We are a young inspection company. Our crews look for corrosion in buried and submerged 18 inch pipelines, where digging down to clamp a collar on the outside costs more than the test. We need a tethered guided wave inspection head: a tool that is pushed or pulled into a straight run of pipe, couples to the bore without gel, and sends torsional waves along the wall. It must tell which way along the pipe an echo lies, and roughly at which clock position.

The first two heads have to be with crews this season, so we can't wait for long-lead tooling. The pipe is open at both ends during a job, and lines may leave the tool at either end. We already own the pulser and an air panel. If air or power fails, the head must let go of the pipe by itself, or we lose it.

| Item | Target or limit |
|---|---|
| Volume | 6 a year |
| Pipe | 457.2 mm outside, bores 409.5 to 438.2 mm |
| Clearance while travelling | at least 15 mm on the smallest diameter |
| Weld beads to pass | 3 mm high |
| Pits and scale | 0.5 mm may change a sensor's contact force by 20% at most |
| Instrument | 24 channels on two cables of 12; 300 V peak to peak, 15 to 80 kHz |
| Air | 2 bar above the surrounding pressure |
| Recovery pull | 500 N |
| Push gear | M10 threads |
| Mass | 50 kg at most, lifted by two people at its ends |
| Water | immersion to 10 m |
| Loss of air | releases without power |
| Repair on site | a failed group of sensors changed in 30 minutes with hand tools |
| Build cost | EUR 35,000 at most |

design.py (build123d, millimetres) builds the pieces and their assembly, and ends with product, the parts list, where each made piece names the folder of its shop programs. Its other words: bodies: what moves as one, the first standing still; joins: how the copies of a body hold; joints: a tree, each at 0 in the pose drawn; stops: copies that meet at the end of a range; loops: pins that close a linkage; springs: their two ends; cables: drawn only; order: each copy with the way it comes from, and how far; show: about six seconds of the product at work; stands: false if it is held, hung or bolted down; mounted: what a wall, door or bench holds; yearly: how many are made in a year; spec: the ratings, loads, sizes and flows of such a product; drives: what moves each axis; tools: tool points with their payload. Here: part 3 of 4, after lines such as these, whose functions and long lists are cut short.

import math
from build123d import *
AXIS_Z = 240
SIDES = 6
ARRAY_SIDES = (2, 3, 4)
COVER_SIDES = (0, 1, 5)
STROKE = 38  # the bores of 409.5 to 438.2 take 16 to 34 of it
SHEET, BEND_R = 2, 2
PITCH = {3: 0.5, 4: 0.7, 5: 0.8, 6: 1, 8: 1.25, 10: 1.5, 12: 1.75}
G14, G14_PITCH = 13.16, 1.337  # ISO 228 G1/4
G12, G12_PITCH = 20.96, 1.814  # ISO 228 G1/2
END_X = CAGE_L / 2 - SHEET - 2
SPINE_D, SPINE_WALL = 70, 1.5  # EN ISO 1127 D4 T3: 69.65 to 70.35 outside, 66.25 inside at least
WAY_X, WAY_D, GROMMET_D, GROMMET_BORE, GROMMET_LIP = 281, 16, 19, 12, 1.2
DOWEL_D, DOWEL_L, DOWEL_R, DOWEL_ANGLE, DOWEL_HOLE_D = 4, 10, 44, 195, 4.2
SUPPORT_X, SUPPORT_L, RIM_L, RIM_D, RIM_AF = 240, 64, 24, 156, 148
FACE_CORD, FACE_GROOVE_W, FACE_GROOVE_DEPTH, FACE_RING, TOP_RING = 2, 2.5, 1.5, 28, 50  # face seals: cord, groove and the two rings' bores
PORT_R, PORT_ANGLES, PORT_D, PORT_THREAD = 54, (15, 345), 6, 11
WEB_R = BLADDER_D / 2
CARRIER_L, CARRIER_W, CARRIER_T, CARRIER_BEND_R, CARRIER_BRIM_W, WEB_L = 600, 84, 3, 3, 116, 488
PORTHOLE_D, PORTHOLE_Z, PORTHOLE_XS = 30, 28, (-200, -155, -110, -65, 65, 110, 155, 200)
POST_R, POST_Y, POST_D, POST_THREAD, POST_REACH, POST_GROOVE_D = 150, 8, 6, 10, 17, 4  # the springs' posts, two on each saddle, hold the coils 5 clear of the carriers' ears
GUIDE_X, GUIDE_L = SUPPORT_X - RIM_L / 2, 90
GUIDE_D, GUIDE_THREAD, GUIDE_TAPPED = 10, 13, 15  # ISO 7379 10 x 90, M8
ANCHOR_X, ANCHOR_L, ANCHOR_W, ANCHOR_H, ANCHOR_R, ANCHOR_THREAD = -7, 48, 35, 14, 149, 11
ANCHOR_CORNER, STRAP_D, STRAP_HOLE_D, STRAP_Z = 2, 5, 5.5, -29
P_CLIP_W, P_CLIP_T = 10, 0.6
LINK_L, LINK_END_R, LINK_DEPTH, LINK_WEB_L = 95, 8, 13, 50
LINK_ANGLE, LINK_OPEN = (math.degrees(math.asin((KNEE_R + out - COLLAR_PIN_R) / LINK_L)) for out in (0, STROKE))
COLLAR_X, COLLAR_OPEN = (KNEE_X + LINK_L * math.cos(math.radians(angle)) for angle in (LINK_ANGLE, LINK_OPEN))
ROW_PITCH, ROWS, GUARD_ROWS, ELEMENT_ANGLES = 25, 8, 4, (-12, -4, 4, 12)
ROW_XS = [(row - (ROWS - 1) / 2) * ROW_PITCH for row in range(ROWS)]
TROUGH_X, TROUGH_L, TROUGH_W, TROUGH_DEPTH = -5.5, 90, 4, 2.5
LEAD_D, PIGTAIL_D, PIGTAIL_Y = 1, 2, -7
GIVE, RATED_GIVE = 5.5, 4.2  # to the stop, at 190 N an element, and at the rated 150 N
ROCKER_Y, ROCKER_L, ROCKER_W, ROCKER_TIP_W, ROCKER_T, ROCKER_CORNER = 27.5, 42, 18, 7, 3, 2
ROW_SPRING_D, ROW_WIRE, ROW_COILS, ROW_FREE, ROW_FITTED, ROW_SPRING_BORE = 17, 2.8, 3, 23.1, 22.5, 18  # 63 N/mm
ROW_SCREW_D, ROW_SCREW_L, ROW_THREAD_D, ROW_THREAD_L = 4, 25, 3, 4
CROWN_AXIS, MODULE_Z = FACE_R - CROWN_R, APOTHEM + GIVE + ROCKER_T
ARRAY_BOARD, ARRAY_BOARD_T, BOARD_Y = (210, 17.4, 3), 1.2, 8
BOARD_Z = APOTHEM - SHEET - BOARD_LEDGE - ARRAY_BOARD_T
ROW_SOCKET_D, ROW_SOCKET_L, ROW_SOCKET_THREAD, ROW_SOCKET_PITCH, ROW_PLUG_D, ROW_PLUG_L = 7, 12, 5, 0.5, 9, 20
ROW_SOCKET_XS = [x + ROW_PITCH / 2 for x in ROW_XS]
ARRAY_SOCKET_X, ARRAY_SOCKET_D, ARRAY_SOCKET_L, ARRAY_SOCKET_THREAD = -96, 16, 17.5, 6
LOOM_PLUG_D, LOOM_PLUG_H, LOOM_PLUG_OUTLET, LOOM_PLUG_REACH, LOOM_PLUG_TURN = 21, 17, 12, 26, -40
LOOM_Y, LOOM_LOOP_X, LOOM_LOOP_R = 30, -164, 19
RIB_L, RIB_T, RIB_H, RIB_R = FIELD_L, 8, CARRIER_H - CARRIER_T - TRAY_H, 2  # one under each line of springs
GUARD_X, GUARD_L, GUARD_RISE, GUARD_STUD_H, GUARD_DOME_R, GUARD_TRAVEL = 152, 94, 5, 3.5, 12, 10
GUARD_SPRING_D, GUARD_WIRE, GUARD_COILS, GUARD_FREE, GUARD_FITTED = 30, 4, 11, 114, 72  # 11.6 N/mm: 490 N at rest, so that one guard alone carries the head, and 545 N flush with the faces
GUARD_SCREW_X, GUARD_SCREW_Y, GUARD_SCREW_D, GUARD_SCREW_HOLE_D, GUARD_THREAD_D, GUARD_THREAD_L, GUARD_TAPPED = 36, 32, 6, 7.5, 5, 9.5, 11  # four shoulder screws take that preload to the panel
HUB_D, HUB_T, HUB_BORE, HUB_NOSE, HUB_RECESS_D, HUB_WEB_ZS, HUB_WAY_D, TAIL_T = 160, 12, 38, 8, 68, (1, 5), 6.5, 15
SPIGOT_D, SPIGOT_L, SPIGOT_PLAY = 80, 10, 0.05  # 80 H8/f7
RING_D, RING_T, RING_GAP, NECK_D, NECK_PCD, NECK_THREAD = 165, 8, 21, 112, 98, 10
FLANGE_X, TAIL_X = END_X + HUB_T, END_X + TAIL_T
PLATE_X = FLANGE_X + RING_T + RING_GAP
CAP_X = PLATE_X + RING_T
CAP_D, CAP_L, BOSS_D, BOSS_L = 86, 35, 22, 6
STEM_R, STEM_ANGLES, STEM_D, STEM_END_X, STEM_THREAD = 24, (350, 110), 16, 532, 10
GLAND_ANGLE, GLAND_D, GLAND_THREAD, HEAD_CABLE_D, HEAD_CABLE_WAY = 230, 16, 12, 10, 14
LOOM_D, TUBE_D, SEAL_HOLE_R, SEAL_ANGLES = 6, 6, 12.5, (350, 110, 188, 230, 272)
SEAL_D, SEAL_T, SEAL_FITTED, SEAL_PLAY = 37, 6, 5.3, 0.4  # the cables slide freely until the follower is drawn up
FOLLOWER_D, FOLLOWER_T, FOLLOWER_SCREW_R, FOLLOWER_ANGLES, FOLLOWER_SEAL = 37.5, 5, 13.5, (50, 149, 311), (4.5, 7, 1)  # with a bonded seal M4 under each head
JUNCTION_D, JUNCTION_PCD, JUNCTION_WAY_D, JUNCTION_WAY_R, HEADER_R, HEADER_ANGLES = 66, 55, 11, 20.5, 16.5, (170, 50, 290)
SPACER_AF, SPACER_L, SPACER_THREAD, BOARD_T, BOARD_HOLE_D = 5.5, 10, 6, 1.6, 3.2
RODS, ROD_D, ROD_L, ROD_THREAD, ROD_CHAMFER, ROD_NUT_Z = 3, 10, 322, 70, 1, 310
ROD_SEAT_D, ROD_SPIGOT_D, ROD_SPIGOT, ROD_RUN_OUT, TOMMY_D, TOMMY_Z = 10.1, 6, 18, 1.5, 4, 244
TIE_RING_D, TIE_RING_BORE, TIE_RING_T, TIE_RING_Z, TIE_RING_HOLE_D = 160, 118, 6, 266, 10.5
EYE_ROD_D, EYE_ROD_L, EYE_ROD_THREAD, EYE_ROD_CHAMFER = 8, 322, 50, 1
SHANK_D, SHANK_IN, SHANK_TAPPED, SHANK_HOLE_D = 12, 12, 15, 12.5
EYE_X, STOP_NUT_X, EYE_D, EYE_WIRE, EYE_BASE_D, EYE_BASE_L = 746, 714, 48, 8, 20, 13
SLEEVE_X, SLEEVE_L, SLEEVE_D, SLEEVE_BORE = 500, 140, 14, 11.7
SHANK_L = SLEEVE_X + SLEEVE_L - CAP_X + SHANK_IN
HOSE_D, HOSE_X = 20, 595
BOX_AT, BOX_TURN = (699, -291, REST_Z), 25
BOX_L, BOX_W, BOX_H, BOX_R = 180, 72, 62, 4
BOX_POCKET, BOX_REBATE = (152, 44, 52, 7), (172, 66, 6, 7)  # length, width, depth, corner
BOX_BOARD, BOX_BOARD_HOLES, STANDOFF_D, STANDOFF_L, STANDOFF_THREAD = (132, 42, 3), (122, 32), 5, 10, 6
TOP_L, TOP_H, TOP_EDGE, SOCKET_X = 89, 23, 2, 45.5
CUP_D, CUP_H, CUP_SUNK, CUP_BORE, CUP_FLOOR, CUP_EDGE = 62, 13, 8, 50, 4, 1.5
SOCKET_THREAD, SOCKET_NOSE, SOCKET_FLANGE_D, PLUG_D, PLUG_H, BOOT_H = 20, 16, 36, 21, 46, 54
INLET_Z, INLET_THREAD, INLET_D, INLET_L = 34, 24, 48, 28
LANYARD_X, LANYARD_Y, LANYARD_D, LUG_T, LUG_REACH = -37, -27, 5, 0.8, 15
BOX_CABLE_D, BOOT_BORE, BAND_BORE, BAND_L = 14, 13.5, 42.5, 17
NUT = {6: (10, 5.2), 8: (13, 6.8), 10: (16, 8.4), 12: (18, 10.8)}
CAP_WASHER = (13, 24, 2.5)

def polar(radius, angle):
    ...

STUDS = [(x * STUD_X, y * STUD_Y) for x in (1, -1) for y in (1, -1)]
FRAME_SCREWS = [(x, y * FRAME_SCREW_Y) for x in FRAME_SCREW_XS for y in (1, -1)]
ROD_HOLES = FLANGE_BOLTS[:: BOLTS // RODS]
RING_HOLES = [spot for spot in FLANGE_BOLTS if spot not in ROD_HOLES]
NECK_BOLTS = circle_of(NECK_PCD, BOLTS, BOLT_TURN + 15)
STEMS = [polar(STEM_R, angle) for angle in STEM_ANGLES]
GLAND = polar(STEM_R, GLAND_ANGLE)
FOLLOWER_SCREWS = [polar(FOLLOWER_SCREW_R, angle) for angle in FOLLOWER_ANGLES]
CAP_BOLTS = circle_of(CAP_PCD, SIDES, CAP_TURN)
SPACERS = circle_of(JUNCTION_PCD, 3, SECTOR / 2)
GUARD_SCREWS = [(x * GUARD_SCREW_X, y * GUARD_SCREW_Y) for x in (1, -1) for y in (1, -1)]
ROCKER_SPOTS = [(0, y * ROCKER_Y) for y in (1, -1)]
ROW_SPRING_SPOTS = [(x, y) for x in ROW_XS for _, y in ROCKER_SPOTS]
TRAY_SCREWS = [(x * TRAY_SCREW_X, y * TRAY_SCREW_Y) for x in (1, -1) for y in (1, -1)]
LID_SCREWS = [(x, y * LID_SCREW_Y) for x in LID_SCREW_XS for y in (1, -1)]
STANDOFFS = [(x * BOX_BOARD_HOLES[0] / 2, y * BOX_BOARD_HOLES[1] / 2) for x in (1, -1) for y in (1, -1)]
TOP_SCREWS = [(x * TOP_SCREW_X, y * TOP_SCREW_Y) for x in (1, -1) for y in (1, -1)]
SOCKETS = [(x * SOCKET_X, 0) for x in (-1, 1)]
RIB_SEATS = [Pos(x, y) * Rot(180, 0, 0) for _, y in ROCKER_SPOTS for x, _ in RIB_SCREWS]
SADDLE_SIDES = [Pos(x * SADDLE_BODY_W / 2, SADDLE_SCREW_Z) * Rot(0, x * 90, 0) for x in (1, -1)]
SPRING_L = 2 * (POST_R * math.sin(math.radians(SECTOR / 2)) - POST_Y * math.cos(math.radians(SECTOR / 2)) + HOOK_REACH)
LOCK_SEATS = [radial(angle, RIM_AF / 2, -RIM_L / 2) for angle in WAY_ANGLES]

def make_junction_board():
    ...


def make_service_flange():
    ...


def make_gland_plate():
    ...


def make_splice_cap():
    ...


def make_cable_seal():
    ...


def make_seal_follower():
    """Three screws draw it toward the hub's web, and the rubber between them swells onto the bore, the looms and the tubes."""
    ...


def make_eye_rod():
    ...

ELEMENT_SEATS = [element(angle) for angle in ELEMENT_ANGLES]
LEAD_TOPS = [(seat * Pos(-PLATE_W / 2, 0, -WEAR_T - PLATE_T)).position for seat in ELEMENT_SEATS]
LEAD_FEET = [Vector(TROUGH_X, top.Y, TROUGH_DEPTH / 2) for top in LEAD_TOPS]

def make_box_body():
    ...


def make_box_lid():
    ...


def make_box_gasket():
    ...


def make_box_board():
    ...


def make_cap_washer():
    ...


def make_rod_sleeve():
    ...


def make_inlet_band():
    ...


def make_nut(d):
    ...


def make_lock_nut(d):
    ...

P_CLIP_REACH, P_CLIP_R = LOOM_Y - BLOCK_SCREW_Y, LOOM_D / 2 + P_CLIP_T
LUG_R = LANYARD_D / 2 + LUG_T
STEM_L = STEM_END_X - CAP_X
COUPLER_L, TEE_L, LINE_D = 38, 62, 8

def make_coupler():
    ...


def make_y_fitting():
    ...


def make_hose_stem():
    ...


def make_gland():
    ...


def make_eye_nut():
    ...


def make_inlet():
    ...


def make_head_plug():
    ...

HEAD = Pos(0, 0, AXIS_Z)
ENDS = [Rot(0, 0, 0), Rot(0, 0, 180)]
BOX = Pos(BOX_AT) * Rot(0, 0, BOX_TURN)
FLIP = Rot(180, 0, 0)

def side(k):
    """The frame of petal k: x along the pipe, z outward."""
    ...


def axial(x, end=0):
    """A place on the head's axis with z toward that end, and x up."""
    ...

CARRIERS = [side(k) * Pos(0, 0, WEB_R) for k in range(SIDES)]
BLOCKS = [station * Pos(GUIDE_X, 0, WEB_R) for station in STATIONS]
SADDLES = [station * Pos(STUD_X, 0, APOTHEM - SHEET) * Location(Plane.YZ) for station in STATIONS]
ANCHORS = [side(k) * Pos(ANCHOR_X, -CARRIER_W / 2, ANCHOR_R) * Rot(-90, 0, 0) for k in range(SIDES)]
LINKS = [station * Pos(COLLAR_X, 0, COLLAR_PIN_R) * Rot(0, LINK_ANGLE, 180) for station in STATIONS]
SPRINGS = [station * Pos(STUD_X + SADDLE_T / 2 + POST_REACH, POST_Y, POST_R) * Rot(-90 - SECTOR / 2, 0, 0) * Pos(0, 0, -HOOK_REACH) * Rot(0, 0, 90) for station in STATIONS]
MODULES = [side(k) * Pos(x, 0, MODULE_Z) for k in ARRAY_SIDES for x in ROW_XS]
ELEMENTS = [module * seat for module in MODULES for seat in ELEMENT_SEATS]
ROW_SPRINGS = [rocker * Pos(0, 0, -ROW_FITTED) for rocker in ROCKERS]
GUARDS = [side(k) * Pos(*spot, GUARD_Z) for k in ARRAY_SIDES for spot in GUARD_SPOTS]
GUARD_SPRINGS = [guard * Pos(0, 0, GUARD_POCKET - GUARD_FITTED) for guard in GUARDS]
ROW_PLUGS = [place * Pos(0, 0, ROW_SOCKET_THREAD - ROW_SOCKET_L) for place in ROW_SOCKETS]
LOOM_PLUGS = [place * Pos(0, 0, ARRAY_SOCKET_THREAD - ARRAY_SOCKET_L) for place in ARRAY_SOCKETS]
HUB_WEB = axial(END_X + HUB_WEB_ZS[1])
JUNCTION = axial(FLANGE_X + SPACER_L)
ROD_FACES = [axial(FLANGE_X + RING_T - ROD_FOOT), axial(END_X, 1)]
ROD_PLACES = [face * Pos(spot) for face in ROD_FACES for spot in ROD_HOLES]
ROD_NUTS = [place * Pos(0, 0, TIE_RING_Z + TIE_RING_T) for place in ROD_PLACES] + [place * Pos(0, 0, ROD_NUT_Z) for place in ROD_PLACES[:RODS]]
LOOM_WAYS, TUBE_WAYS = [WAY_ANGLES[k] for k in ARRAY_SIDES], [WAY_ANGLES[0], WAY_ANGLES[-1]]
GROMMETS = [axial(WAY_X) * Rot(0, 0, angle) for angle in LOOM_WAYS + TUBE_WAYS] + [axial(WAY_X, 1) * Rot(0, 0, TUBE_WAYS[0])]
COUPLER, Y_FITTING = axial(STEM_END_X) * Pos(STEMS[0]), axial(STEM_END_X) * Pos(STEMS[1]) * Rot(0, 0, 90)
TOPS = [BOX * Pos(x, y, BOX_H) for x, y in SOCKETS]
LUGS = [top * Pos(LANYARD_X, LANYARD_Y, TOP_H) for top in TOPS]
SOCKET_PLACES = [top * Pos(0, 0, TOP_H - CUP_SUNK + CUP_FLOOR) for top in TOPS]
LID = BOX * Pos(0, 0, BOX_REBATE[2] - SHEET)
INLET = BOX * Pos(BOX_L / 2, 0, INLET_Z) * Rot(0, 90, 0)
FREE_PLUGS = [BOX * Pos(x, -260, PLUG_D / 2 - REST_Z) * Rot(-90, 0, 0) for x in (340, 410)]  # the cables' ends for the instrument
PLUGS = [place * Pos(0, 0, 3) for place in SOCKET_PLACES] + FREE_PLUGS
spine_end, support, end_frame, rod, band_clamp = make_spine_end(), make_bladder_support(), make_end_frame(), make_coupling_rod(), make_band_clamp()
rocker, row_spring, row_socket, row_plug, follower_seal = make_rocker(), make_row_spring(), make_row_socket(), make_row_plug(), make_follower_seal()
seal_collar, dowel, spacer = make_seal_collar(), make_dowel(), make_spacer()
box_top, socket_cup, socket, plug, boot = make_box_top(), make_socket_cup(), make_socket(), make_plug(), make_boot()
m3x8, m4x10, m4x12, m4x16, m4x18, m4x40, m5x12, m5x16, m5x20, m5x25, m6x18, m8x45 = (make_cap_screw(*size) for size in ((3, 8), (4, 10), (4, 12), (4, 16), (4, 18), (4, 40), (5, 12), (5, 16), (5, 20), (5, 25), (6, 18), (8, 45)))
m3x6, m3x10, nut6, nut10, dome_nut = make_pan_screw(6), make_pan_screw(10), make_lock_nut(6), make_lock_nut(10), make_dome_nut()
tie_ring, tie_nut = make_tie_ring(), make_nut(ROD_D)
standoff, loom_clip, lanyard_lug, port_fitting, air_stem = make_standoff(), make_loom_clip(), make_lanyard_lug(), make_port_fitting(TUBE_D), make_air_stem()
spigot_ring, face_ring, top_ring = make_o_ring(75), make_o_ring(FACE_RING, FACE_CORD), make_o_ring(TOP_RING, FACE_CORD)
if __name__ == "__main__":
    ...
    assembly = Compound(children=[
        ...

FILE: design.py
        axial(END_X + HUB_WEB_ZS[0] - SEAL_T) * make_cable_seal(),  # Cable seal-1
        axial(END_X + HUB_WEB_ZS[0] - SEAL_FITTED - FOLLOWER_T) * make_seal_follower(),  # Seal follower-1
        *[HUB_WEB * Pos(spot) * follower_seal for spot in FOLLOWER_SCREWS],  # Follower seal
        *[HUB_WEB * Pos(*spot, FOLLOWER_SEAL[2]) * m4x16 for spot in FOLLOWER_SCREWS],  # Follower screw
        *[axial(FLANGE_X) * Pos(spot) * spacer for spot in SPACERS],  # Spacer
        JUNCTION * make_junction_board(),  # Junction board-1
        *[JUNCTION * Pos(*spot, BOARD_T) * m3x6 for spot in SPACERS],  # Junction screw
        *[axial(x) * spigot_ring for x in (FLANGE_X + SPIGOT_L / 2, PLATE_X - SPIGOT_L / 2)],  # Flange O-ring
        axial(FLANGE_X) * make_service_flange(),  # Service flange-1
        *[axial(FLANGE_X + RING_T) * Pos(spot) * m6x18 for spot in RING_HOLES],  # Flange bolt
        axial(PLATE_X) * make_gland_plate(),  # Gland plate-1
        *[axial(CAP_X) * Pos(spot) * m5x16 for spot in NECK_BOLTS],  # Plate screw
        *[axial(CAP_X) * Pos(spot) * air_stem for spot in STEMS],  # Air stem
        axial(CAP_X) * make_splice_cap(),  # Splice cap-1
        *[axial(CAP_X + CAP_L) * Pos(spot) * m4x40 for spot in CAP_BOLTS],  # Cap screw
        *[place * face_ring for place in (axial(CAP_X + FACE_GROOVE_DEPTH / 2) * Pos(GLAND), *[top * Pos(0, 0, TOP_H - CUP_SUNK - FACE_GROOVE_DEPTH / 2) for top in TOPS])],  # Face O-ring
        axial(CAP_X + CAP_L) * Pos(GLAND) * make_gland(),  # Cable gland-1
        COUPLER * make_coupler(),  # Line coupler-1
        Y_FITTING * make_y_fitting(),  # Y fitting-1
        axial(CAP_X - SHANK_IN) * make_eye_rod(),  # Eye rod-1
        axial(CAP_X + CAP_L) * make_cap_washer(),  # Cap washer-1
        axial(CAP_X + CAP_L + CAP_WASHER[2]) * make_nut(SHANK_D),  # Cap nut-1
        axial(EYE_X - NUT[EYE_ROD_D][1]) * make_nut(EYE_ROD_D),  # Eye rod nut-1
        axial(STOP_NUT_X) * make_lock_nut(8),  # Stop nut-1
        axial(SLEEVE_X) * make_rod_sleeve(),  # Rod sleeve-1
        axial(EYE_X) * Rot(0, 0, -25) * make_eye_nut(),  # Recovery eye-1
        *[place * rod for place in ROD_PLACES],  # Coupling rod
        *[place * Pos(0, 0, TIE_RING_Z - NUT[ROD_D][1]) * tie_nut for place in ROD_PLACES],  # Tie nut
        *[face * Pos(0, 0, TIE_RING_Z) * tie_ring for face in ROD_FACES],  # Tie ring
        *[place * nut10 for place in ROD_NUTS],  # Rod nut
        *[place * Pos(0, 0, -SHEET) * FLIP * nut6 for place in ROD_PLACES[RODS:]],  # Tail nut
        axial(TAIL_X, 1) * make_hose_stem(),  # Hose stem-1
        BOX * make_box_body(),  # Box body-1
        *[place * box_top for place in TOPS],  # Box top
        *[top * Pos(x, y, BOX_POCKET[2] - BOX_H) * FLIP * m4x18 for top in TOPS for x, y in TOP_SCREWS],  # Top screw
        *[top * Pos(0, 0, FACE_GROOVE_DEPTH / 2) * top_ring for top in TOPS],  # Top O-ring
        *[top * Pos(0, 0, TOP_H - CUP_SUNK) * socket_cup for top in TOPS],  # Socket cup
        *[place * lanyard_lug for place in LUGS],  # Lanyard lug
        *[place * Pos(0, 0, LUG_T) * m4x10 for place in LUGS],  # Lanyard screw
        *[place * socket for place in SOCKET_PLACES],  # Socket
        *[place * Pos(0, 0, FACE_GROOVE_DEPTH / 2) * face_ring for place in (*SOCKET_PLACES, INLET)],  # Socket O-ring
        *[place * plug for place in PLUGS],  # Plug
        *[place * Pos(0, 0, PLUG_H) * boot for place in PLUGS[0::2]],  # Black boot
        *[place * Pos(0, 0, PLUG_H) * boot for place in PLUGS[1::2]],  # Red boot
        INLET * make_inlet(),  # Inlet socket-1
        INLET * Pos(0, 0, 5) * make_inlet_band(),  # Inlet band-1
        INLET * Pos(0, 0, INLET_L) * make_head_plug(),  # Head plug-1
        LID * make_box_lid(),  # Box lid-1

        LID * Pos(0, 0, SHEET) * make_box_gasket(),  # Box gasket-1
        *[LID * Pos(spot) * FLIP * m3x10 for spot in LID_SCREWS],  # Lid screw
        *[LID * Pos(x, y, SHEET) * standoff for x, y in STANDOFFS],  # Standoff
        LID * Pos(0, 0, SHEET + STANDOFF_L) * make_box_board(),  # Box board-1
        *[LID * Pos(x, y, SHEET + STANDOFF_L + BOARD_T) * m3x6 for x, y in STANDOFFS],  # Board screw
    ])


# ---- Product
def made(name, material, finish, **more):
    return {name: {"folder": name.lower().replace(" ", "_"), "material": material, "finish": finish, **more}}


def thread(male, d, pitch, z0, z1, spot=(0, 0)):
    return {"male": male, "d": d, "pitch": pitch, "from": [*spot, z0], "to": [*spot, z1]}


def copies(name, each=1, k=0):
    """The kth run of so many copies of a piece."""
    return [f"{name}-{k * each + n + 1}" for n in range(each)]


def at(place, x=0, y=0, z=0):
    return [round(v, 3) for v in (place * Pos(x, y, z)).position]


def way(place, x=0, y=0, z=1):
    return [round(v, 5) for v in ((place * Pos(x, y, z)).position - place.position).normalized()]


STEEL, ROD_STEEL, ALUMINIUM, ACETAL, PVC, RUBBER = "stainless steel 316", "stainless steel 420", "aluminium 6061-T6", "acetal (POM)", "PVC", "rubber CR"
# The dome nuts, and screws in metal without a lock nut, are set in medium threadlocker; it isn't listed as glue
pieces = {
    **made("Cover panel", STEEL, "#d9d9d7 stainless steel"), **made("Array panel", STEEL, "#d9d9d7 stainless steel"), **made("End frame", STEEL, "stainless steel"),
    **made("Cover foot", STEEL, "#d9d9d7 stainless steel"), **made("Carrier", "aluminium 5052-H32", "black anodised aluminium"), **made("Saddle", ALUMINIUM, "black anodised aluminium"),
    **made("Rib", ACETAL, "black plastic"), **made("Guide block", ACETAL, "black plastic"), **made("Strap anchor", ACETAL, "black plastic"),
    **made("Link", STEEL, "stainless steel"), **made("Link pin", STEEL, "stainless steel"), **made("Collar", ACETAL, "black plastic"),
    **made("Return spring", "stainless steel 304", "blackened steel"), **made("Guard spring", "stainless steel 304", "stainless steel"), **made("Row spring", "stainless steel 304", "stainless steel"),
    **made("Spine", STEEL, "stainless steel"), **made("Spine end", STEEL, "stainless steel"), **made("Seal collar", STEEL, "stainless steel"), **made("Bladder support", ALUMINIUM, "#d8431c anodised aluminium"),
    **made("Bladder", RUBBER, "black rubber"),
    **made("Hub", ALUMINIUM, "#4a4a52 anodised aluminium", threads=[thread(False, ROD_SPIGOT_D, PITCH[ROD_SPIGOT_D], HUB_T, 0, spot) for spot in ROD_HOLES]),
    **made("Tail plate", ALUMINIUM, "#4a4a52 anodised aluminium"),
    **made("Service flange", ALUMINIUM, "#d4d4d2 anodised aluminium"), **made("Splice cap", ACETAL, "#f2de78 plastic"),
    **made("Cable seal", "rubber NBR", "black rubber"), **made("Seal follower", STEEL, "stainless steel"), **made("Junction board", "FR4", "green"),
    **made("Gland plate", ALUMINIUM, "#d4d4d2 anodised aluminium", threads=[thread(False, SHANK_D, PITCH[SHANK_D], RING_T, RING_T - SHANK_TAPPED)]),
    **made("Tie ring", ALUMINIUM, "#d4d4d2 anodised aluminium"),
    **made("Coupling rod", ROD_STEEL, "stainless steel", threads=[thread(True, ROD_SPIGOT_D, PITCH[ROD_SPIGOT_D], -ROD_SPIGOT, -ROD_RUN_OUT), thread(True, ROD_D, PITCH[ROD_D], ROD_L - ROD_THREAD, ROD_L)]),
    **made("Eye rod", ROD_STEEL, "stainless steel", threads=[thread(True, SHANK_D, PITCH[SHANK_D], 0, SHANK_L), thread(True, EYE_ROD_D, PITCH[EYE_ROD_D], EYE_ROD_L - EYE_ROD_THREAD, EYE_ROD_L)]),
    **made("Array frame", ACETAL, "black plastic"), **made("Array board", "FR4", "black"),
    **made("Array tray", PVC, "dark grey plastic"),  # rigid; the resin bonds to it
    **made("Module", RUBBER, "black rubber"),  # 80 Shore A
    **made("Rocker", ALUMINIUM, "black anodised aluminium"),
    **made("Guard pad", ACETAL, "black plastic"), **made("Spring well", ACETAL, "black plastic"),
    **made("Box body", ACETAL, "#ff5205 plastic"), **made("Box top", ACETAL, "#ff5205 plastic"), **made("Socket cup", ACETAL, "#ecece8 plastic"),
    **made("Box lid", STEEL, "stainless steel"), **made("Box board", "FR4", "green"),
    **made("Box gasket", "rubber NBR", "black rubber"),  # 50 Shore A, cut from sheet
    **{name: {"bought": size, "finish": "stainless steel", "material": STEEL} for name, size in {
        "Lock screw": "ISO4762 M8x45", "Block screw": "ISO4762 M5x16", "Anchor screw": "ISO4762 M4x12", "Rib screw": "ISO10642 M4x12", "Saddle screw": "ISO4762 M5x12", "Frame screw": "ISO4762 M3x8",
        "Spine bolt": "ISO4762 M5x25", "Flange bolt": "ISO4762 M6x18", "Plate screw": "ISO4762 M5x16", "Top screw": "ISO4762 M4x18", "Lanyard screw": "ISO4762 M4x10", "Lid screw": "ISO7045 M3x10",
        "Board screw": "ISO7045 M3x6", "Junction screw": "ISO7045 M3x6", "Cap screw": "ISO4762 M4x40", "Dowel": f"ISO2338 {DOWEL_D}x{DOWEL_L}",
        "Foot screw": "ISO4762 M5x16", "Tray screw": "ISO7045 M3x10", "Follower screw": "ISO4762 M4x16",
        "Panel stud": "ISO4762 M5x20", "Dome nut": "DIN1587 M5", "Pin clip": "DIN6799 6", "Cap washer": "ISO7089 M12", "Cap nut": "ISO4032 M12",
        "Eye rod nut": "ISO4032 M8", "Stop nut": "ISO7040 M8", "Rod nut": "ISO7040 M10", "Tie nut": "ISO4032 M10", "Tail nut": "ISO7040 M6"}.items()},
    "Standoff": {"bought": "weld stud with internal thread ISO 13918 IT M3, 5 x 10, A4", "material": STEEL, "finish": "stainless steel", "threads": [thread(False, 3, PITCH[3], STANDOFF_L, STANDOFF_L - STANDOFF_THREAD)]},
    "Bolt seal": {"bought": "bonded seal M5, 5.7 x 9 x 1, A4 and NBR", "material": STEEL, "finish": "stainless steel"},
    "Follower seal": {"bought": "bonded seal M4, 4.5 x 7 x 1, A4 and NBR", "material": STEEL, "finish": "stainless steel"},
    "Row screw": {"bought": "shoulder screw 4 x 25, M3, A4, with locking patch", "material": STEEL, "finish": "stainless steel", "threads": [thread(True, ROW_THREAD_D, PITCH[ROW_THREAD_D], 0, -ROW_THREAD_L)]},
    "Guard screw": {"bought": "shoulder screw ISO 7379 6 x 12, M5, A4, with locking patch", "material": STEEL, "finish": "stainless steel", "threads": [thread(True, GUARD_THREAD_D, PITCH[GUARD_THREAD_D], 0, -GUARD_THREAD_L)]},
    "Row socket": {"bought": "submersible coaxial socket with solder pins, 300 V, M7 x 0.5", "material": "PA6-GF30", "finish": "black plastic",
                   "threads": [thread(True, ROW_SOCKET_D, ROW_SOCKET_PITCH, ROW_SOCKET_THREAD - ROW_SOCKET_L, -ROW_SOCKET_L)]},
    "Row plug": {"bought": "submersible coaxial cable plug for 2 mm cable, 300 V, screw lock", "material": "PA6-GF30", "finish": "black plastic", "threads": [thread(False, ROW_SOCKET_D, ROW_SOCKET_PITCH, 0, -ROW_SOCKET_THREAD)]},
    "Knee bush": {"bought": "rubber tube 8 x 5.2, 40 Shore A, cut to 24", "material": RUBBER, "finish": "black rubber"},
    "Grommet": {"bought": "grommet 12 x 16 for a 1.5 wall", "material": RUBBER, "finish": "black rubber"},
    "Spacer": {"bought": "hexagon spacer M3 x 10, male and female, A4", "material": STEEL, "finish": "stainless steel",
               "threads": [thread(True, 3, PITCH[3], 0, -SPACER_THREAD), thread(False, 3, PITCH[3], SPACER_L, SPACER_L - SPACER_THREAD)]},
    "Spring post": {"bought": "grooved post for an extension spring, M6 x 20, A4", "material": STEEL, "finish": "stainless steel", "threads": [thread(True, POST_D, PITCH[POST_D], 0, -POST_THREAD)]},
    "Array socket": {"bought": "wet-mate socket with solder pins, 10 contacts, 300 V, keyed, M16 x 1", "material": "PA6-GF30", "finish": "black plastic",
                     "threads": [thread(True, ARRAY_SOCKET_D, 1, ARRAY_SOCKET_THREAD - ARRAY_SOCKET_L, -ARRAY_SOCKET_L)]},
    "Loom plug": {"bought": "wet-mate right-angle cable plug, 10 contacts, 300 V, keyed, screw lock", "material": "PA6-GF30", "finish": "black plastic", "threads": [thread(False, ARRAY_SOCKET_D, 1, 0, -ARRAY_SOCKET_THREAD)]},
    **{name: {"bought": "polyurethane potting resin for immersion, 80 Shore A", "material": "polyurethane", "finish": "black plastic"} for name in ("Board potting", "Element potting")},
    "Socket O-ring": {"bought": f"ORING {FACE_RING}x{FACE_CORD}", "material": "rubber NBR"},
    "Face O-ring": {"bought": f"ORING {FACE_RING}x{FACE_CORD}", "material": "rubber NBR"},
    "Top O-ring": {"bought": f"ORING {TOP_RING}x{FACE_CORD}", "material": "rubber NBR"},
    "Spine O-ring": {"bought": "ORING 75x3", "material": "rubber NBR"},
    "Flange O-ring": {"bought": "ORING 75x3", "material": "rubber NBR"},
    "Cable gland": {"bought": "GLAND M16", "finish": "black plastic"},
    "Guide pin": {"bought": "shoulder screw ISO 7379 10 x 90, M8, A4", "material": STEEL, "finish": "stainless steel", "threads": [thread(True, 8, PITCH[8], 0, -GUIDE_THREAD)]},
    "Band clamp": {"bought": "tensioned band clamp 19 x 0.76 with buckle, 316, drawn up to 3 kN", "material": STEEL, "finish": "stainless steel", "flexible": True},
    "Bladder jacket": {"bought": "woven aramid packer sleeve, 1.5 thick, 300 across and 510 between its 150 cuffs, with corded hems and six bound slits in each cuff", "material": "fabric", "finish": "#e8501c fabric"},
    "Loom clip": {"bought": "P-clip cable clamp DIN 3016 6 x 10, A4", "material": STEEL, "finish": "stainless steel"},
    "Lanyard lug": {"bought": "swaged eye for 5 mm cord, M4", "material": STEEL, "finish": "stainless steel"},
    "Port fitting": {"bought": "push-in fitting G1/4 x 6 with face seal", "material": STEEL, "finish": "stainless steel", "threads": [thread(True, G14, G14_PITCH, 0, -8)]},
    "Blanking plug": {"bought": "blanking plug G1/4 with face seal", "material": STEEL, "finish": "stainless steel", "threads": [thread(True, G14, G14_PITCH, 0, -8)]},
    "Air stem": {"bought": "long push-in nipple G1/4 x 6 with face seals, black coated", "material": STEEL, "finish": "black paint", "threads": [thread(True, G14, G14_PITCH, 0, -STEM_THREAD), thread(True, G14, G14_PITCH, STEM_L, STEM_L + 8)]},
    "Line coupler": {"bought": "push-in fitting G1/4 female x 8", "material": "brass", "finish": "brass", "threads": [thread(False, G14, G14_PITCH, 0, 9)]},
    "Y fitting": {"bought": "push-in Y fitting G1/4 female x 8 x 8", "material": "brass", "finish": "brass", "threads": [thread(False, G14, G14_PITCH, 0, 9)]},
    "Hose stem": {"bought": "long hose stem G1/2 with ferrule and 6 mm push-in tail, black coated", "material": STEEL, "finish": "black paint", "grams": 290, "threads": [thread(True, G12, G12_PITCH, 0, -14)]},
    "Recovery eye": {"bought": "eye nut M8, A4", "material": STEEL, "finish": "stainless steel", "threads": [thread(False, 8, PITCH[8], 0, EYE_BASE_L - 2)]},
    "Rod sleeve": {"bought": "rubber tube 12 x 1", "material": RUBBER, "finish": "black rubber"},
    "Backing": {"bought": "tungsten-filled epoxy, cast 13 x 3 x 6", "material": "epoxy", "finish": "dark grey plastic", "grams": 2},
    "Shear plate": {"bought": "soft PZT thickness-shear plate 13 x 3 x 1 with wrap-round electrode and poling mark", "material": "ceramic", "finish": "grey ceramic", "grams": 0.3},
    "Wear face": {"bought": "alumina plate 14 x 4 x 1, lapped to a crown of R100 and chamfered", "material": "ceramic", "finish": "#55555a ceramic", "grams": 0.2},
    "Socket": {"bought": "bulkhead socket with O-ring groove, 14 contacts, 500 V, keyed, M20", "material": STEEL, "finish": "stainless steel", "grams": 45, "threads": [thread(True, SOCKET_THREAD, 1.5, 0, -18), thread(True, SOCKET_NOSE, 1, 3, 13)]},
    "Plug": {"bought": "cable plug, 14 contacts, 500 V, keyed, screw lock", "material": STEEL, "finish": "stainless steel", "grams": 60, "threads": [thread(False, SOCKET_NOSE, 1, 0, 11)]},
    "Black boot": {"bought": "bend relief boot for 14 mm cable, black", "material": RUBBER, "finish": "black rubber"},
    "Red boot": {"bought": "bend relief boot for 14 mm cable, red", "material": RUBBER, "finish": "#d0142c rubber"},
    "Inlet socket": {"bought": "wet-mate bulkhead socket with O-ring groove, 26 contacts, 500 V, keyed, M24", "material": "PA6-GF30", "finish": "#ff5205 plastic", "grams": 95, "threads": [thread(True, INLET_THREAD, 1.5, 0, -13), thread(True, 30, 1.5, INLET_L, INLET_L + 12)]},
    "Inlet band": {"bought": "rubber grip ring 44 x 2 x 17", "material": RUBBER, "finish": "#fbdc78 rubber"},
    "Head plug": {"bought": "wet-mate cable plug, 26 contacts, 500 V, keyed, screw lock", "material": "PA6-GF30", "finish": "#6a3a48 plastic", "grams": 150, "threads": [thread(False, 30, 1.5, 0, 13)]},
}

PANELS = {k: f"Cover panel-{n + 1}" for n, k in enumerate(COVER_SIDES)} | {k: f"Array panel-{n + 1}" for n, k in enumerate(ARRAY_SIDES)}
PANEL_FIXINGS = {k: [copies(name, len(STUDS), n) for name in names] for names, sides in ((("Cover foot", "Foot screw"), COVER_SIDES), (("Dome nut",), ARRAY_SIDES)) for n, k in enumerate(sides)}
PETALS = [f"petal {k + 1}" for k in range(SIDES)]
SLIDES = ["expansion"] + [f"petal {k + 1} slide" for k in range(1, SIDES)]
COLLARS = ["near collar", "far collar"]
ROW_BODIES, ROW_SLIDES = ([f"{name} {n + 1}" for n in range(len(MODULES))] for name in ("row", "compliance"))
GUARD_BODIES, GUARD_SLIDES = ([f"guard {n + 1}{word}" for n in range(len(GUARDS))] for word in ("", " slide"))
ROW_ELEMENTS, ROW_ROCKERS = len(ELEMENT_ANGLES), len(ROCKER_SPOTS)
STACK = ("Backing", "Shear plate", "Wear face")

bodies = {"frame": ["Spine-1"]}
joints, stops, loops, joins = [], [], [], []
for k, petal in enumerate(PETALS):
    bodies[petal] = [PANELS[k], *[copy for name, each in (("Carrier", 1), ("Guide block", 2), ("Knee bush", 2), ("Block screw", 4), ("Saddle", 2), ("Saddle screw", 4), ("Strap anchor", 1), ("Anchor screw", 2), ("Spring post", 4)) for copy in copies(name, each, k)], *sum(PANEL_FIXINGS[k], [])]
    joints.append({"name": SLIDES[k], "type": "slide", "on": "frame", "moves": petal, "at": at(CARRIERS[k]), "axis": way(side(k)), "range": [0, STROKE]})
    stops += [{"joint": SLIDES[k], "at": 0, "between": [f"Guide block-{2 * k + 1}", "Bladder support-1"]}, {"joint": SLIDES[k], "at": STROKE, "between": [f"Carrier-{k + 1}", f"Guide pin-{2 * k + 1}"]}]
for end, name in enumerate(COLLARS):
    bodies[name] = [f"Collar-{end + 1}"]
    joints.append({"name": f"{name} slide", "type": "slide", "on": "frame", "moves": name, "at": at(axial(COLLAR_X, end)), "axis": way(axial(0, end), z=-1), "range": [0, COLLAR_X - COLLAR_OPEN]})
for n, place in enumerate(LINKS):
    name = f"link {n + 1}"
    bodies[name] = [f"Link-{n + 1}", *copies("Link pin", 2, n), *copies("Pin clip", 2, n)]
    joints.append({"name": f"{name} pivot", "type": "hinge", "on": COLLARS[n % 2], "moves": name, "at": at(place), "axis": way(place, y=-1, z=0), "range": [0, LINK_OPEN - LINK_ANGLE]})
    joins.append([f"Knee bush-{n + 1}", f"Guide block-{n + 1}", "press"])
    loops.append({"between": [name, PETALS[n // 2]], "at": at(place, LINK_L), "axis": way(place, y=-1, z=0)})
for n, k in enumerate(ARRAY_SIDES):
    board = f"Array board-{n + 1}"
    bodies[PETALS[k]] += [f"{name}-{n + 1}" for name in ("Array frame", "Array tray", "Array board", "Board potting", "Array socket", "Loom plug", "Loom clip")]
    for name, each in (("Panel stud", len(STUDS)), ("Rib", ROW_ROCKERS), ("Rib screw", len(RIB_SEATS)), ("Frame screw", len(FRAME_SCREWS)), ("Tray screw", len(TRAY_SCREWS)), ("Row socket", ROWS), ("Row plug", ROWS), ("Spring well", 2)):
        bodies[PETALS[k]] += copies(name, each, n)
    joins += [[name, board, "solder"] for name in (f"Array socket-{n + 1}", *copies("Row socket", ROWS, n))]
    joins += [[f"Board potting-{n + 1}", name, "glue"] for name in (board, f"Array tray-{n + 1}")]
for n, place in enumerate(MODULES):
    k, module, rockers, screws = ARRAY_SIDES[n // ROWS], f"Module-{n + 1}", copies("Rocker", ROW_ROCKERS, n), copies("Row screw", ROW_ROCKERS, n)
    bodies[ROW_BODIES[n]] = [module, f"Element potting-{n + 1}", *rockers, *screws, *[copy for name in STACK for copy in copies(name, ROW_ELEMENTS, n)]]
    joints.append({"name": ROW_SLIDES[n], "type": "slide", "on": PETALS[k], "moves": ROW_BODIES[n], "at": at(place), "axis": way(place, z=-1), "range": [0, GIVE], "holds_by": "load"})
    stops += [{"joint": ROW_SLIDES[n], "at": 0, "between": [screws[0], f"Array tray-{n // ROWS + 1}"]}, {"joint": ROW_SLIDES[n], "at": GIVE, "between": [rockers[0], PANELS[k]]}]
    joins += [[name, module, "glue"] for name in (f"Element potting-{n + 1}", *rockers)]
for n in range(1, len(ELEMENTS) + 1):
    joins += [[f"Backing-{n}", f"Module-{(n - 1) // ROW_ELEMENTS + 1}", "glue"], [f"Shear plate-{n}", f"Backing-{n}", "glue"], [f"Wear face-{n}", f"Shear plate-{n}", "glue"]]
for n, place in enumerate(GUARDS):
    k, pad, screws = ARRAY_SIDES[n // 2], f"Guard pad-{n + 1}", copies("Guard screw", len(GUARD_SCREWS), n)
    bodies[GUARD_BODIES[n]] = [pad, *screws]
    joints.append({"name": GUARD_SLIDES[n], "type": "slide", "on": PETALS[k], "moves": GUARD_BODIES[n], "at": at(place), "axis": way(place, z=-1), "range": [0, GUARD_TRAVEL], "holds_by": "load"})
    stops += [{"joint": GUARD_SLIDES[n], "at": travel, "between": [name, PANELS[k]]} for travel, name in ((0, screws[0]), (GUARD_TRAVEL, pad))]
joins += [
    *[[name, "Spine-1", "weld"] for name in copies("Spine end", 2)],  # TIG, dressed flush
    *[[name, "Spine-1", "weld"] for name in copies("Seal collar", 2)],  # TIG, airtight all round the neck
    *[[f"Dowel-{n}", f"Seal collar-{n}", "press"] for n in (1, 2)],
    *[[name, "Bladder jacket-1", "clamp"] for name in copies("Band clamp", 2)],
    *[[name, "Bladder-1", "press"] for name in copies("Bladder support", 2)],  # the cuffs are stretched over their seats
    *[[name, "Box lid-1", "weld"] for name in copies("Standoff", 4)],  # stud-welded, so that no hole goes through the lid
    *[[name, "Spine-1", "snap"] for name in copies("Grommet", len(GROMMETS))],
    ["Rod sleeve-1", "Eye rod-1", "press"], ["Inlet band-1", "Inlet socket-1", "press"],
    ["Black boot-1", "Plug-1", "press"], ["Red boot-1", "Plug-2", "press"], ["Black boot-2", "Plug-3", "press"], ["Red boot-2", "Plug-4", "press"],
]

# Each return spring runs from one petal's saddle to the next one's round the head.
springs = [{"copy": f"Return spring-{n + 1}", "from": [PETALS[n // 2], at(place)], "to": [PETALS[(n // 2 + (1 if n % 2 else -1)) % SIDES], at(place, z=SPRING_L)]} for n, place in enumerate(SPRINGS)]
springs += [{"copy": f"Guard spring-{n + 1}", "from": [PETALS[ARRAY_SIDES[n // 2]], at(place)], "to": [GUARD_BODIES[n], at(place, z=GUARD_FITTED)]} for n, place in enumerate(GUARD_SPRINGS)]
springs += [{"copy": f"Row spring-{n + 1}", "from": [PETALS[ARRAY_SIDES[n // len(ROW_SPRING_SPOTS)]], at(place)], "to": [ROW_BODIES[n // ROW_ROCKERS], at(place, z=ROW_FITTED)]} for n, place in enumerate(ROW_SPRINGS)]


def put(names, place, travel, x=0, y=0, z=1):
    return {"put": [names] if isinstance(names, str) else names, "from": way(place, x, y, z), "travel": travel}


def in_place(names, how):
    return {"put": [names] if isinstance(names, str) else names, "in_place": how}


def group(name, first, *steps):
    return {"group": name, "steps": [{"put": [first]}, *steps]}


NEAR, FAR = axial(0), axial(0, 1)
order = [{"put": ["Spine-1"]}]
for end, out in enumerate((NEAR, FAR)):
    order += [put(f"Seal collar-{end + 1}", out, 200), put(f"Spine end-{end + 1}", out, 20)]
for end, out in enumerate((NEAR, FAR)):
    order += [put(f"Dowel-{end + 1}", out, 15), put(f"Spine O-ring-{end + 1}", out, 200)]
order += [put("Bladder-1", NEAR, 650), {"put": ["Bladder jacket-1"], "along": "Bladder-1"}]
for end, out in enumerate((NEAR, FAR)):
    order += [
        put(f"Bladder support-{end + 1}", out, 220),
        in_place(f"Band clamp-{end + 1}", "wound"),
        *[put(name, out * seat, 60) for name, seat in zip(copies("Lock screw", SIDES, end), LOCK_SEATS)],
        put(copies("Port fitting", 2) if end == 0 else ["Port fitting-3", "Blanking plug-1"], out, 30),
        put(f"Collar-{end + 1}", out, 80),
    ]
order += [put(name, place, 15, x=1, z=0) for name, place in zip(copies("Grommet", len(GROMMETS)), GROMMETS)]
for k in range(SIDES):
    for n in (2 * k, 2 * k + 1):
        order.append(group(f"block {n + 1}", f"Guide block-{n + 1}", put(f"Knee bush-{n + 1}", BLOCKS[n], 30, y=1, z=0)))
    clip_steps, rib_steps, stud_steps = [], [], []
    if k in ARRAY_SIDES:
        n = ARRAY_SIDES.index(k)
        clip_steps, stud_steps = [put(f"Loom clip-{n + 1}", side(k), 70)], [put(copies("Panel stud", len(STUDS), n), side(k), 25, z=-1)]
        rib_steps = [put(copies("Rib", ROW_ROCKERS, n), side(k), 70), put(copies("Rib screw", len(RIB_SEATS), n), side(k), 20, z=-1)]
    order += [
        group(f"carrier {k + 1}", f"Carrier-{k + 1}", *[put(f"@block {n + 1}", side(k), 10, z=-1) for n in (2 * k, 2 * k + 1)], *clip_steps, put(copies("Block screw", 4, k), side(k), 70),
              put(f"Strap anchor-{k + 1}", ANCHORS[k], 30, z=-1), put(copies("Anchor screw", 2, k), ANCHORS[k], 20), *rib_steps, put(copies("Saddle", 2, k), side(k), 30),
              *[put(name, SADDLES[2 * k + n // 2] * SADDLE_SIDES[n % 2], 30) for n, name in enumerate(copies("Saddle screw", 4, k))], *stud_steps,
              *[put(copies("Spring post", 2, n), SADDLES[n], 20) for n in (2 * k, 2 * k + 1)]),
        put(f"@carrier {k + 1}", side(k), 110),
        put(copies("Guide pin", 2, k), side(k), 130),
    ]
for n, place in enumerate(LINKS):
    path = [[round(reach * v, 2) for v in move] for reach, move in ((20, way(place)), (160, way((NEAR, FAR)[n % 2])))]
    order += [{"put": [f"Link-{n + 1}"], "path": path}, put(copies("Link pin", 2, n), place, 36, y=1, z=0), put(copies("Pin clip", 2, n), place, 14)]
order += [
    put(copies("Return spring", len(SPRINGS))[0::2], NEAR, 130), put(copies("Return spring", len(SPRINGS))[1::2], FAR, 130),
    put("End frame-1", NEAR, 20),
    # The follower's screws stay slack until looms and tubes are drawn through to their marks; nothing slides in the seal once they are tight.
    group("hub", "Hub-1", put("Cable seal-1", FAR, 15), put("Seal follower-1", FAR, 15), put(copies("Follower seal", len(FOLLOWER_SCREWS)), NEAR, 25), put(copies("Follower screw", len(FOLLOWER_SCREWS)), NEAR, 40),
          put("Flange O-ring-1", NEAR, 15), put(copies("Spacer", len(SPACERS)), NEAR, 20)),
    put("@hub", NEAR, 20), put(copies("Bolt seal", SIDES), NEAR, 20), put(copies("Spine bolt", SIDES), NEAR, 40),
    put("Junction board-1", NEAR, 15), put(copies("Junction screw", len(SPACERS)), NEAR, 15),  # the looms are threaded in with bare crimps, which then snap into their plugs
    # At both ends the rods go in before the screws, and clock the plates that they pass through.
    group("tail", "Tail plate-1", put("End frame-2", NEAR, 20), put(copies("Coupling rod", RODS, 1), FAR, 40), put(copies("Tail nut", RODS), NEAR, 18)),
    put("@tail", FAR, 20), put(copies("Spine bolt", SIDES, 1), FAR, 40), put("Hose stem-1", FAR, 30),
    put("Service flange-1", NEAR, 20), put(copies("Flange bolt", len(RING_HOLES)), NEAR, 45),
    # The head cable's plugs are pushed home while the gland plate still stands off. The two air tubes then stand out through its ports, and the stems are screwed in over their ends.
    group("gland plate", "Gland plate-1", put("Flange O-ring-2", FAR, 20)), put("@gland plate", NEAR, 25), put(copies("Coupling rod", RODS), NEAR, 60),
    put(copies("Plate screw", len(NECK_BOLTS)), NEAR, 25), put(copies("Air stem", 2), NEAR, 20),
    put("Eye rod-1", NEAR, 20), group("cap", "Splice cap-1", put("Face O-ring-1", FAR, 10)), put("@cap", NEAR, 330), put(copies("Cap screw", len(CAP_BOLTS)), NEAR, 50), put("Cap washer-1", NEAR, 290), put("Cap nut-1", NEAR, 290),
    put("Cable gland-1", NEAR, 80), put("Line coupler-1", NEAR, 20), put("Y fitting-1", NEAR, 20), put("Rod sleeve-1", NEAR, 270), put("Stop nut-1", NEAR, 60), put("Eye rod nut-1", NEAR, 30), put("Recovery eye-1", NEAR, 20),
    *[step for end, out in enumerate((NEAR, FAR)) for step in (put(copies("Tie nut", RODS, end), out, 80), put(f"Tie ring-{end + 1}", out, 80), put(copies("Rod nut", RODS, end), out, 80))],
    put(copies("Rod nut", RODS, 2), NEAR, 80),
]
# A row is built, potted and tested on the bench, and is changed by two screws and one plug.
for n, place in enumerate(MODULES):
    stacks = [put(copies(name, ROW_ELEMENTS, n)[column], place * seat, 15) for name in STACK for column, seat in enumerate(ELEMENT_SEATS)]
    order.append(group(f"module {n + 1}", f"Module-{n + 1}", *stacks, in_place(f"Element potting-{n + 1}", "poured"), put(copies("Rocker", ROW_ROCKERS, n), place, 10, z=-1)))
# Each guard is held down on its spring in a bench press while its screws go in. The loom is plugged in while the panel is held 200 off the carrier.
for n, k in enumerate(ARRAY_SIDES):
    order += [
        group(f"array board {n + 1}", f"Array board-{n + 1}", put([f"Array socket-{n + 1}", *copies("Row socket", ROWS, n)], side(k), 15, z=-1)),
        group(f"array tray {n + 1}", f"Array tray-{n + 1}", put(f"@array board {n + 1}", side(k), 20, z=-1), in_place(f"Board potting-{n + 1}", "poured")),
        group(f"array panel {n + 1}", PANELS[k], put(f"@array tray {n + 1}", side(k), 50, z=-1), put(copies("Tray screw", len(TRAY_SCREWS), n), side(k), 15),
              put(copies("Row spring", len(ROW_SPRING_SPOTS), n), side(k), 25), *[put(f"@module {n * ROWS + row + 1}", side(k), 20) for row in range(ROWS)],
              put(copies("Row screw", len(ROW_SPRING_SPOTS), n), side(k), 35, z=-1), put(copies("Row plug", ROWS, n), side(k), 15, z=-1),
              put(copies("Spring well", 2, n), side(k), 60), put(copies("Guard spring", 2, n), side(k), 75), put(copies("Guard pad", 2, n), side(k), 30), put(copies("Guard screw", 2 * len(GUARD_SCREWS), n), side(k), 30, z=-1),
              put(f"Array frame-{n + 1}", side(k), 35), put(copies("Frame screw", len(FRAME_SCREWS), n), side(k), 35, z=-1), put(f"Loom plug-{n + 1}", side(k), 15, z=-1)),
    ]
for k in range(SIDES):
    order += [put(f"@array panel {ARRAY_SIDES.index(k) + 1}" if k in ARRAY_SIDES else PANELS[k], side(k), 65), *[put(names, side(k), 30) for names in PANEL_FIXINGS[k]]]
order += [
    group("lid", "Box lid-1", put(copies("Standoff", 4), BOX, 12), put("Box board-1", BOX, 10), put(copies("Board screw", 4), BOX, 12)),
    *[group(f"top {n}", f"Box top-{n}", put(f"Top O-ring-{n}", BOX, 10, z=-1), put(f"Face O-ring-{n + 1}", BOX, 15)) for n in (1, 2)],
    *[group(f"socket {n + 1}", name, put(f"Socket O-ring-{n + 1}", place, 25, z=-1)) for n, (name, place) in enumerate(zip((*copies("Socket", 2), "Inlet socket-1"), (*SOCKET_PLACES, INLET)))],
    group("box", "Box body-1", put("@top 1", BOX, 10), put("@top 2", BOX, 10), put(copies("Top screw", 8), BOX, 75, z=-1), put(copies("Socket cup", 2), BOX, 15), put("@socket 1", BOX, 35), put("@socket 2", BOX, 35), put(copies("Lanyard lug", 2), BOX, 15), put(copies("Lanyard screw", 2), BOX, 15),
          put("@socket 3", INLET, 20), put("Inlet band-1", INLET, 45), put("Box gasket-1", BOX, 15, z=-1), put("@lid", BOX, 30, z=-1), put(copies("Lid screw", len(LID_SCREWS)), BOX, 15, z=-1),
          put(copies("Plug", 2), BOX, 25), put(["Black boot-1", "Red boot-1"], BOX, 15), put("Head plug-1", INLET, 20)),
    put("@box", BOX, 250), put(copies("Plug", 2, 1), BOX, 30), put(["Black boot-2", "Red boot-2"], FREE_PLUGS[0], 15),
]


def run(place, *points, body="frame"):
    """Points of a cable in the frame of place: (x, y, z), or with its direction (x, y, z, dx, dy, dz)."""
    return [[body, at(place, *p[:3]), *([way(place, *p[3:])] if p[3:] else [])] for p in points]


def around(x, radius, angle, forward=None, outward=0):
    """A point of a cable by its angle round the head, with its slope along and across it."""
    z, y = polar(radius, angle)
    up, across = polar(outward, angle)
    return (x, -y, z) if forward is None else (x, -y, z, forward, -across, up)


def cable(d, finish, *runs):
    return {"d": d, "finish": finish, "through": [point for points in runs for point in points]}


def into_spine(angle):
    return [around(WAY_X, SPINE_D / 2 - 1, angle, 1, -1.2), around(WAY_X + 32, 19, angle, 1)]


def from_port(n):
    return [around(SUPPORT_X + 6, PORT_R, PORT_ANGLES[n], 1), around(SUPPORT_X + 18, PORT_R, PORT_ANGLES[n], 1), *into_spine(TUBE_WAYS[n])]


def through_seal(angle):
    return [around(END_X - SEAL_FITTED - FOLLOWER_T - 4, SEAL_HOLE_R, angle, 1), around(END_X + HUB_WEB_ZS[1] + 1, SEAL_HOLE_R, angle, 1)]


# Rails, all from the instrument, which is left out; it runs on its battery and limits the current, so there is no mains, cell or fuse on the head:
#   burst: 300 V peak to peak, 15 to 80 kHz, 0.21 A peak a channel at most; 24 channels, each one row of 4 shear plates on one petal, whose outer faces lie on the return.
#          Each is fired and heard by itself: 7.7 microseconds from row to row send the torsional wave one way, and the three petals give an echo's clock position.
#          Black and red box cables (12 channels each) > box board > head cable > junction board in the sealed flange > 3 looms > array boards > 24 plugged pigtails > twin leads in the rows.
#   identity: 5 V, 5 mA, by the red box cable to the box board; its chip answers by the black one.
# Air, from the operator's panel: up to 2 bar over ambient by the yellow hose > hose stem > far support > bladder; from the near support to gauge, dump valve and relief valve by the three thin lines.
# The stop button on that panel blocks the pulser and drops a spring-return 3/2 valve, which shuts the supply and vents the hose; the dump valve opens with it, and the return springs close the head.
BLACK, AIR_TUBE, LINE, FLOOR = "black rubber", "#3a78c8 plastic", "#e0a890 plastic", -BOX_AT[2]
JUNCTION_X, CLIP_Z = FLANGE_X + SPACER_L, WEB_R + CARRIER_T + P_CLIP_R + P_CLIP_T / 2
BREAKOUT = around(PLATE_X - SPIGOT_L - 3, STEM_R, GLAND_ANGLE)
cables = []
# A row's twin leads lie in its resin and move with it. Its coaxial pigtail hangs through panel and tray and turns up into its plug in a free loop of R12, which rolls as the row sinks.
LOOP_X, LOOP_Y = (ROW_SOCKET_XS[0] - ROW_XS[0] - TROUGH_X) / 2, (BOARD_Y - PIGTAIL_Y) / 2
LOOP_R, LOOP_Z = math.hypot(LOOP_X, LOOP_Y), BOARD_Z + ROW_SOCKET_THREAD - ROW_SOCKET_L - ROW_PLUG_L - MODULE_Z
for n, place in enumerate(MODULES):
    row, petal = ROW_BODIES[n], PETALS[ARRAY_SIDES[n // ROWS]]
    cables += [cable(LEAD_D, BLACK, run(place, tuple(start), tuple(end), body=row)) for start, end in (*zip(LEAD_TOPS, LEAD_FEET), (LEAD_FEET[0], LEAD_FEET[-1]))]
    cables.append(cable(PIGTAIL_D, BLACK, run(place, *[(TROUGH_X, PIGTAIL_Y, z, 0, 0, -1) for z in (TROUGH_DEPTH / 2, LOOP_Z + GIVE)], body=row),
                        run(place, (TROUGH_X + LOOP_X, PIGTAIL_Y + LOOP_Y, LOOP_Z - LOOP_R, LOOP_X, LOOP_Y, 0), body=petal),
                        run(ROW_PLUGS[n], *[(0, 0, z - ROW_PLUG_L, 0, 0, 1) for z in (0, 4)], body=petal)))
# Each loom doubles back in its carrier, which lets the panel lift off, and runs between rib and wall. It leaves in a loop that passes under the link, and pays out the stroke.
TRENCH_Y = (ROCKER_Y + RIB_T / 2 + CARRIER_W / 2 - CARRIER_T) / 2

TURN_BACK = [(LOOM_LOOP_X, LOOM_Y, CLIP_Z + 2 * LOOM_LOOP_R, -1, 0, 0), (LOOM_LOOP_X - LOOM_LOOP_R, LOOM_Y, CLIP_Z + LOOM_LOOP_R, 0, 0, -1), (LOOM_LOOP_X, LOOM_Y, CLIP_Z, 1, 0, 0)]
for n, k in enumerate(ARRAY_SIDES):
    cables.append(cable(LOOM_D, BLACK, run(LOOM_PLUGS[n], (-LOOM_PLUG_REACH, 0, -LOOM_PLUG_OUTLET, -1, 0, 0), body=PETALS[k]),
                        run(side(k), *TURN_BACK, *[(end * (RIB_L / 2 + 5), TRENCH_Y, CLIP_Z, 1, 0, 0) for end in (-1, 1)], *[(GUIDE_X + end * P_CLIP_W, LOOM_Y, CLIP_Z, 1, 0, 0) for end in (-1, 1)],
                            (263, 48, 94, 0, 0.5, -1), body=PETALS[k]),
                        run(side(k), (254, 40, 57, -0.1, -1, -0.4), (254, 0, 52, 0.3, -1, -0.2)),
                        run(HEAD, *into_spine(LOOM_WAYS[n]), *through_seal(SEAL_ANGLES[2 + n]), around(JUNCTION_X - LOOM_D / 2, HEADER_R - 4, HEADER_ANGLES[n], 0.3, 1))))
for port, seat in zip((1, 0), STEM_ANGLES):
    cables.append(cable(TUBE_D, AIR_TUBE, run(HEAD, *from_port(port), *through_seal(seat), around(JUNCTION_X + 1, JUNCTION_WAY_R, seat, 1, 0.5), around(CAP_X - STEM_THREAD - 1, STEM_R, seat, 1), around(CAP_X + 8, STEM_R, seat, 1))))
# The head cable's three tails go round to their plugs on the junction board.
for angle in HEADER_ANGLES:
    steps = round(abs(angle - GLAND_ANGLE) / 30)
    turn = [around(JUNCTION_X + BOARD_T + 5, JUNCTION_D / 2, GLAND_ANGLE + (angle - GLAND_ANGLE) * step / steps) for step in range(1, steps)]
    cables.append(cable(3, BLACK, run(HEAD, BREAKOUT, *turn, around(JUNCTION_X + BOARD_T + 1.5, HEADER_R + 4, angle, 0, -1))))
cables.append(cable(TUBE_D, AIR_TUBE, run(HEAD * ENDS[1], *from_port(0), (END_X - HUB_NOSE - 12, 0, 0, 1, 0, 0), (TAIL_X + 6, 0, 0, 1, 0, 0))))
IN_BOOT, PAST_BOOT = PLUG_H + 8, PLUG_H + BOOT_H + 2
LINE_Z = LINE_D / 2 - AXIS_Z
MARKER = [(184, 29, 251, 28, 5, -10), (212, 34, 239, 28, 5, -14)]
cables += [
    cable(HOSE_D, "#f2c44e rubber", run(HEAD, (-HOSE_X, 0, 0, -1, 0, 0), (-706, -20, -10), (-790, -70, -38), (-850, -140, -130), (-880, -240, -212), (-970, -400, HOSE_D / 2 - AXIS_Z, -0.4, -1, 0))),
    cable(HEAD_CABLE_D, "#ff7a3c rubber", run(HEAD, (*BREAKOUT, 1, 0, 0), around(CAP_X + CAP_L + 30, STEM_R, GLAND_ANGLE, 1), (575, 10, -40), (600, -20, -120), (640, -60, -205), (740, -120, 5 - AXIS_Z, 1, -0.3, 0)),
          run(BOX, (215, 50, FLOOR + 12), (285, 10, -110), (272, 0, 5)), run(INLET, (0, 0, INLET_L + 98, 0, 0, -1), (0, 0, INLET_L + 80, 0, 0, -1))),
    cable(BOX_CABLE_D, BLACK, run(PLUGS[0], (0, 0, IN_BOOT, 0, 0, 1), (0, 0, PAST_BOOT, 0, 0, 1)), run(BOX, (-28, -2, 226), (36, -8, 260), (139, -12, 232), (195, -12, 184), (277, -12, 49), (325, -35, -100)), run(PLUGS[2], (0, 0, PAST_BOOT, 0, 0, -1), (0, 0, IN_BOOT, 0, 0, -1))),
    cable(BOX_CABLE_D, BLACK, run(PLUGS[1], (0, 0, IN_BOOT, 0, 0, 1), (0, 0, PAST_BOOT, 0, 0, 1)), run(BOX, (66, 4, 230), (133, 20, 260), *MARKER, (249, 40, 214), (305, 50, 144), (355, 60, 26), (395, 10, -120)), run(PLUGS[3], (0, 0, PAST_BOOT, 0, 0, -1), (0, 0, IN_BOOT, 0, 0, -1))),
    cable(BOX_CABLE_D + 2, "#f0ece4 plastic", run(BOX, *MARKER)),  # the red-booted cable's marker sleeve
    cable(LINE_D, LINE, run(COUPLER, (0, 0, COUPLER_L - 12, 0, 0, 1), (0, 0, COUPLER_L + 8, 0, 0, 1)), run(HEAD, (703, 20, 32), (800, 20, 40), (910, 12, 24), (977, 5, -2), (1025, 5, -80), (1060, 5, -195), (1140, 5, LINE_Z, 1, 0, 0))),
    cable(LINE_D, LINE, run(Y_FITTING, (-7, 0, TEE_L - 12, 0, 0, 1), (-7, 0, TEE_L + 6, 0, 0, 1)), run(HEAD, (730, -32, -22), (834, -40, -8), (930, -45, -11), (990, -40, -50), (1050, -25, -195), (1140, -20, LINE_Z, 1, 0, 0))),
    cable(LINE_D, LINE, run(Y_FITTING, (7, 0, TEE_L - 12, 0, 0, 1), (7, 0, TEE_L + 6, 0, 0, 1)), run(HEAD, (713, -52, -22), (781, -90, -32), (902, -140, -39), (975, -125, -90), (1040, -70, -200), (1140, -45, LINE_Z, 1, 0, 0))),
]
# Tails of the box's three sockets
BOARD_TOP = BOX_REBATE[2] + STANDOFF_L + BOARD_T
cables += [cable(5, BLACK, run(BOX, (x, y, BOX_H + 4, 0, 0, -1), (x, y, BOARD_TOP, 0, 0, -1))) for x, y in SOCKETS]
cables.append(cable(5, BLACK, run(BOX, (BOX_L / 2 - 10, 0, INLET_Z, -1, 0, 0), (SOCKET_X, 12, INLET_Z + 4, -1, 0, 0), (0, 0, BOARD_TOP, 0, 0, -1))))
CORD_FINISH, INTO_LUG = "#c8964e plastic", [(0, 3 * LUG_REACH, LUG_REACH), *[(0, y, LUG_R + LUG_T / 4, 0, -1, 0) for y in (LUG_REACH + 2, LUG_REACH / 2)]]
cables += [
    cable(LANYARD_D, CORD_FINISH, run(HEAD, around(CAP_X + 6, NECK_PCD / 2, 145), (490, -100, -18), (560, -215, 26)), run(LUGS[0], *INTO_LUG)),
    cable(LANYARD_D, CORD_FINISH, run(HEAD, around(STEM_END_X + TEE_L - 18, STEM_R + 14, 100), (620, -140, 14)), run(LUGS[1], *INTO_LUG)),
    cable(LANYARD_D, "#f02814 plastic", run(BOX, (113, 26, 36, 0, 0.2, 1), (129, 29, 57, 1, 0, 0), (146, 29, 40, 0, 0, -1), (129, 27, 23, -1, -0.2, 0))),  # the head plug's pull loop
    cable(LANYARD_D, "#f01428 plastic", run(BOX, (97, -23, 20, 0, -1, 0), (84, -40, 21, -1, 0, 0), (48, -39, 24, -1, 0, 0.1), (33, -39, 30, 0, 0, 1), (48, -39, 33, 1, 0, -0.1), (84, -40, 27, 1, 0, 0), (97, -26, 27, 0, 1, 0))),  # the box's hand loop
]
STRAP_Y, TIE_X = STRAP_Z - CARRIER_W / 2, PORTHOLE_XS[-3]
TUCKED = [(ANCHOR_X + ANCHOR_L / 2 + 18, STRAP_Y + 6, ANCHOR_R - 14, 0.4, 0.4, -1), (62, STRAP_Y + 20, 120, 1, 0, 0), (96, STRAP_Y - 2, 131, 1, -0.8, 0)]
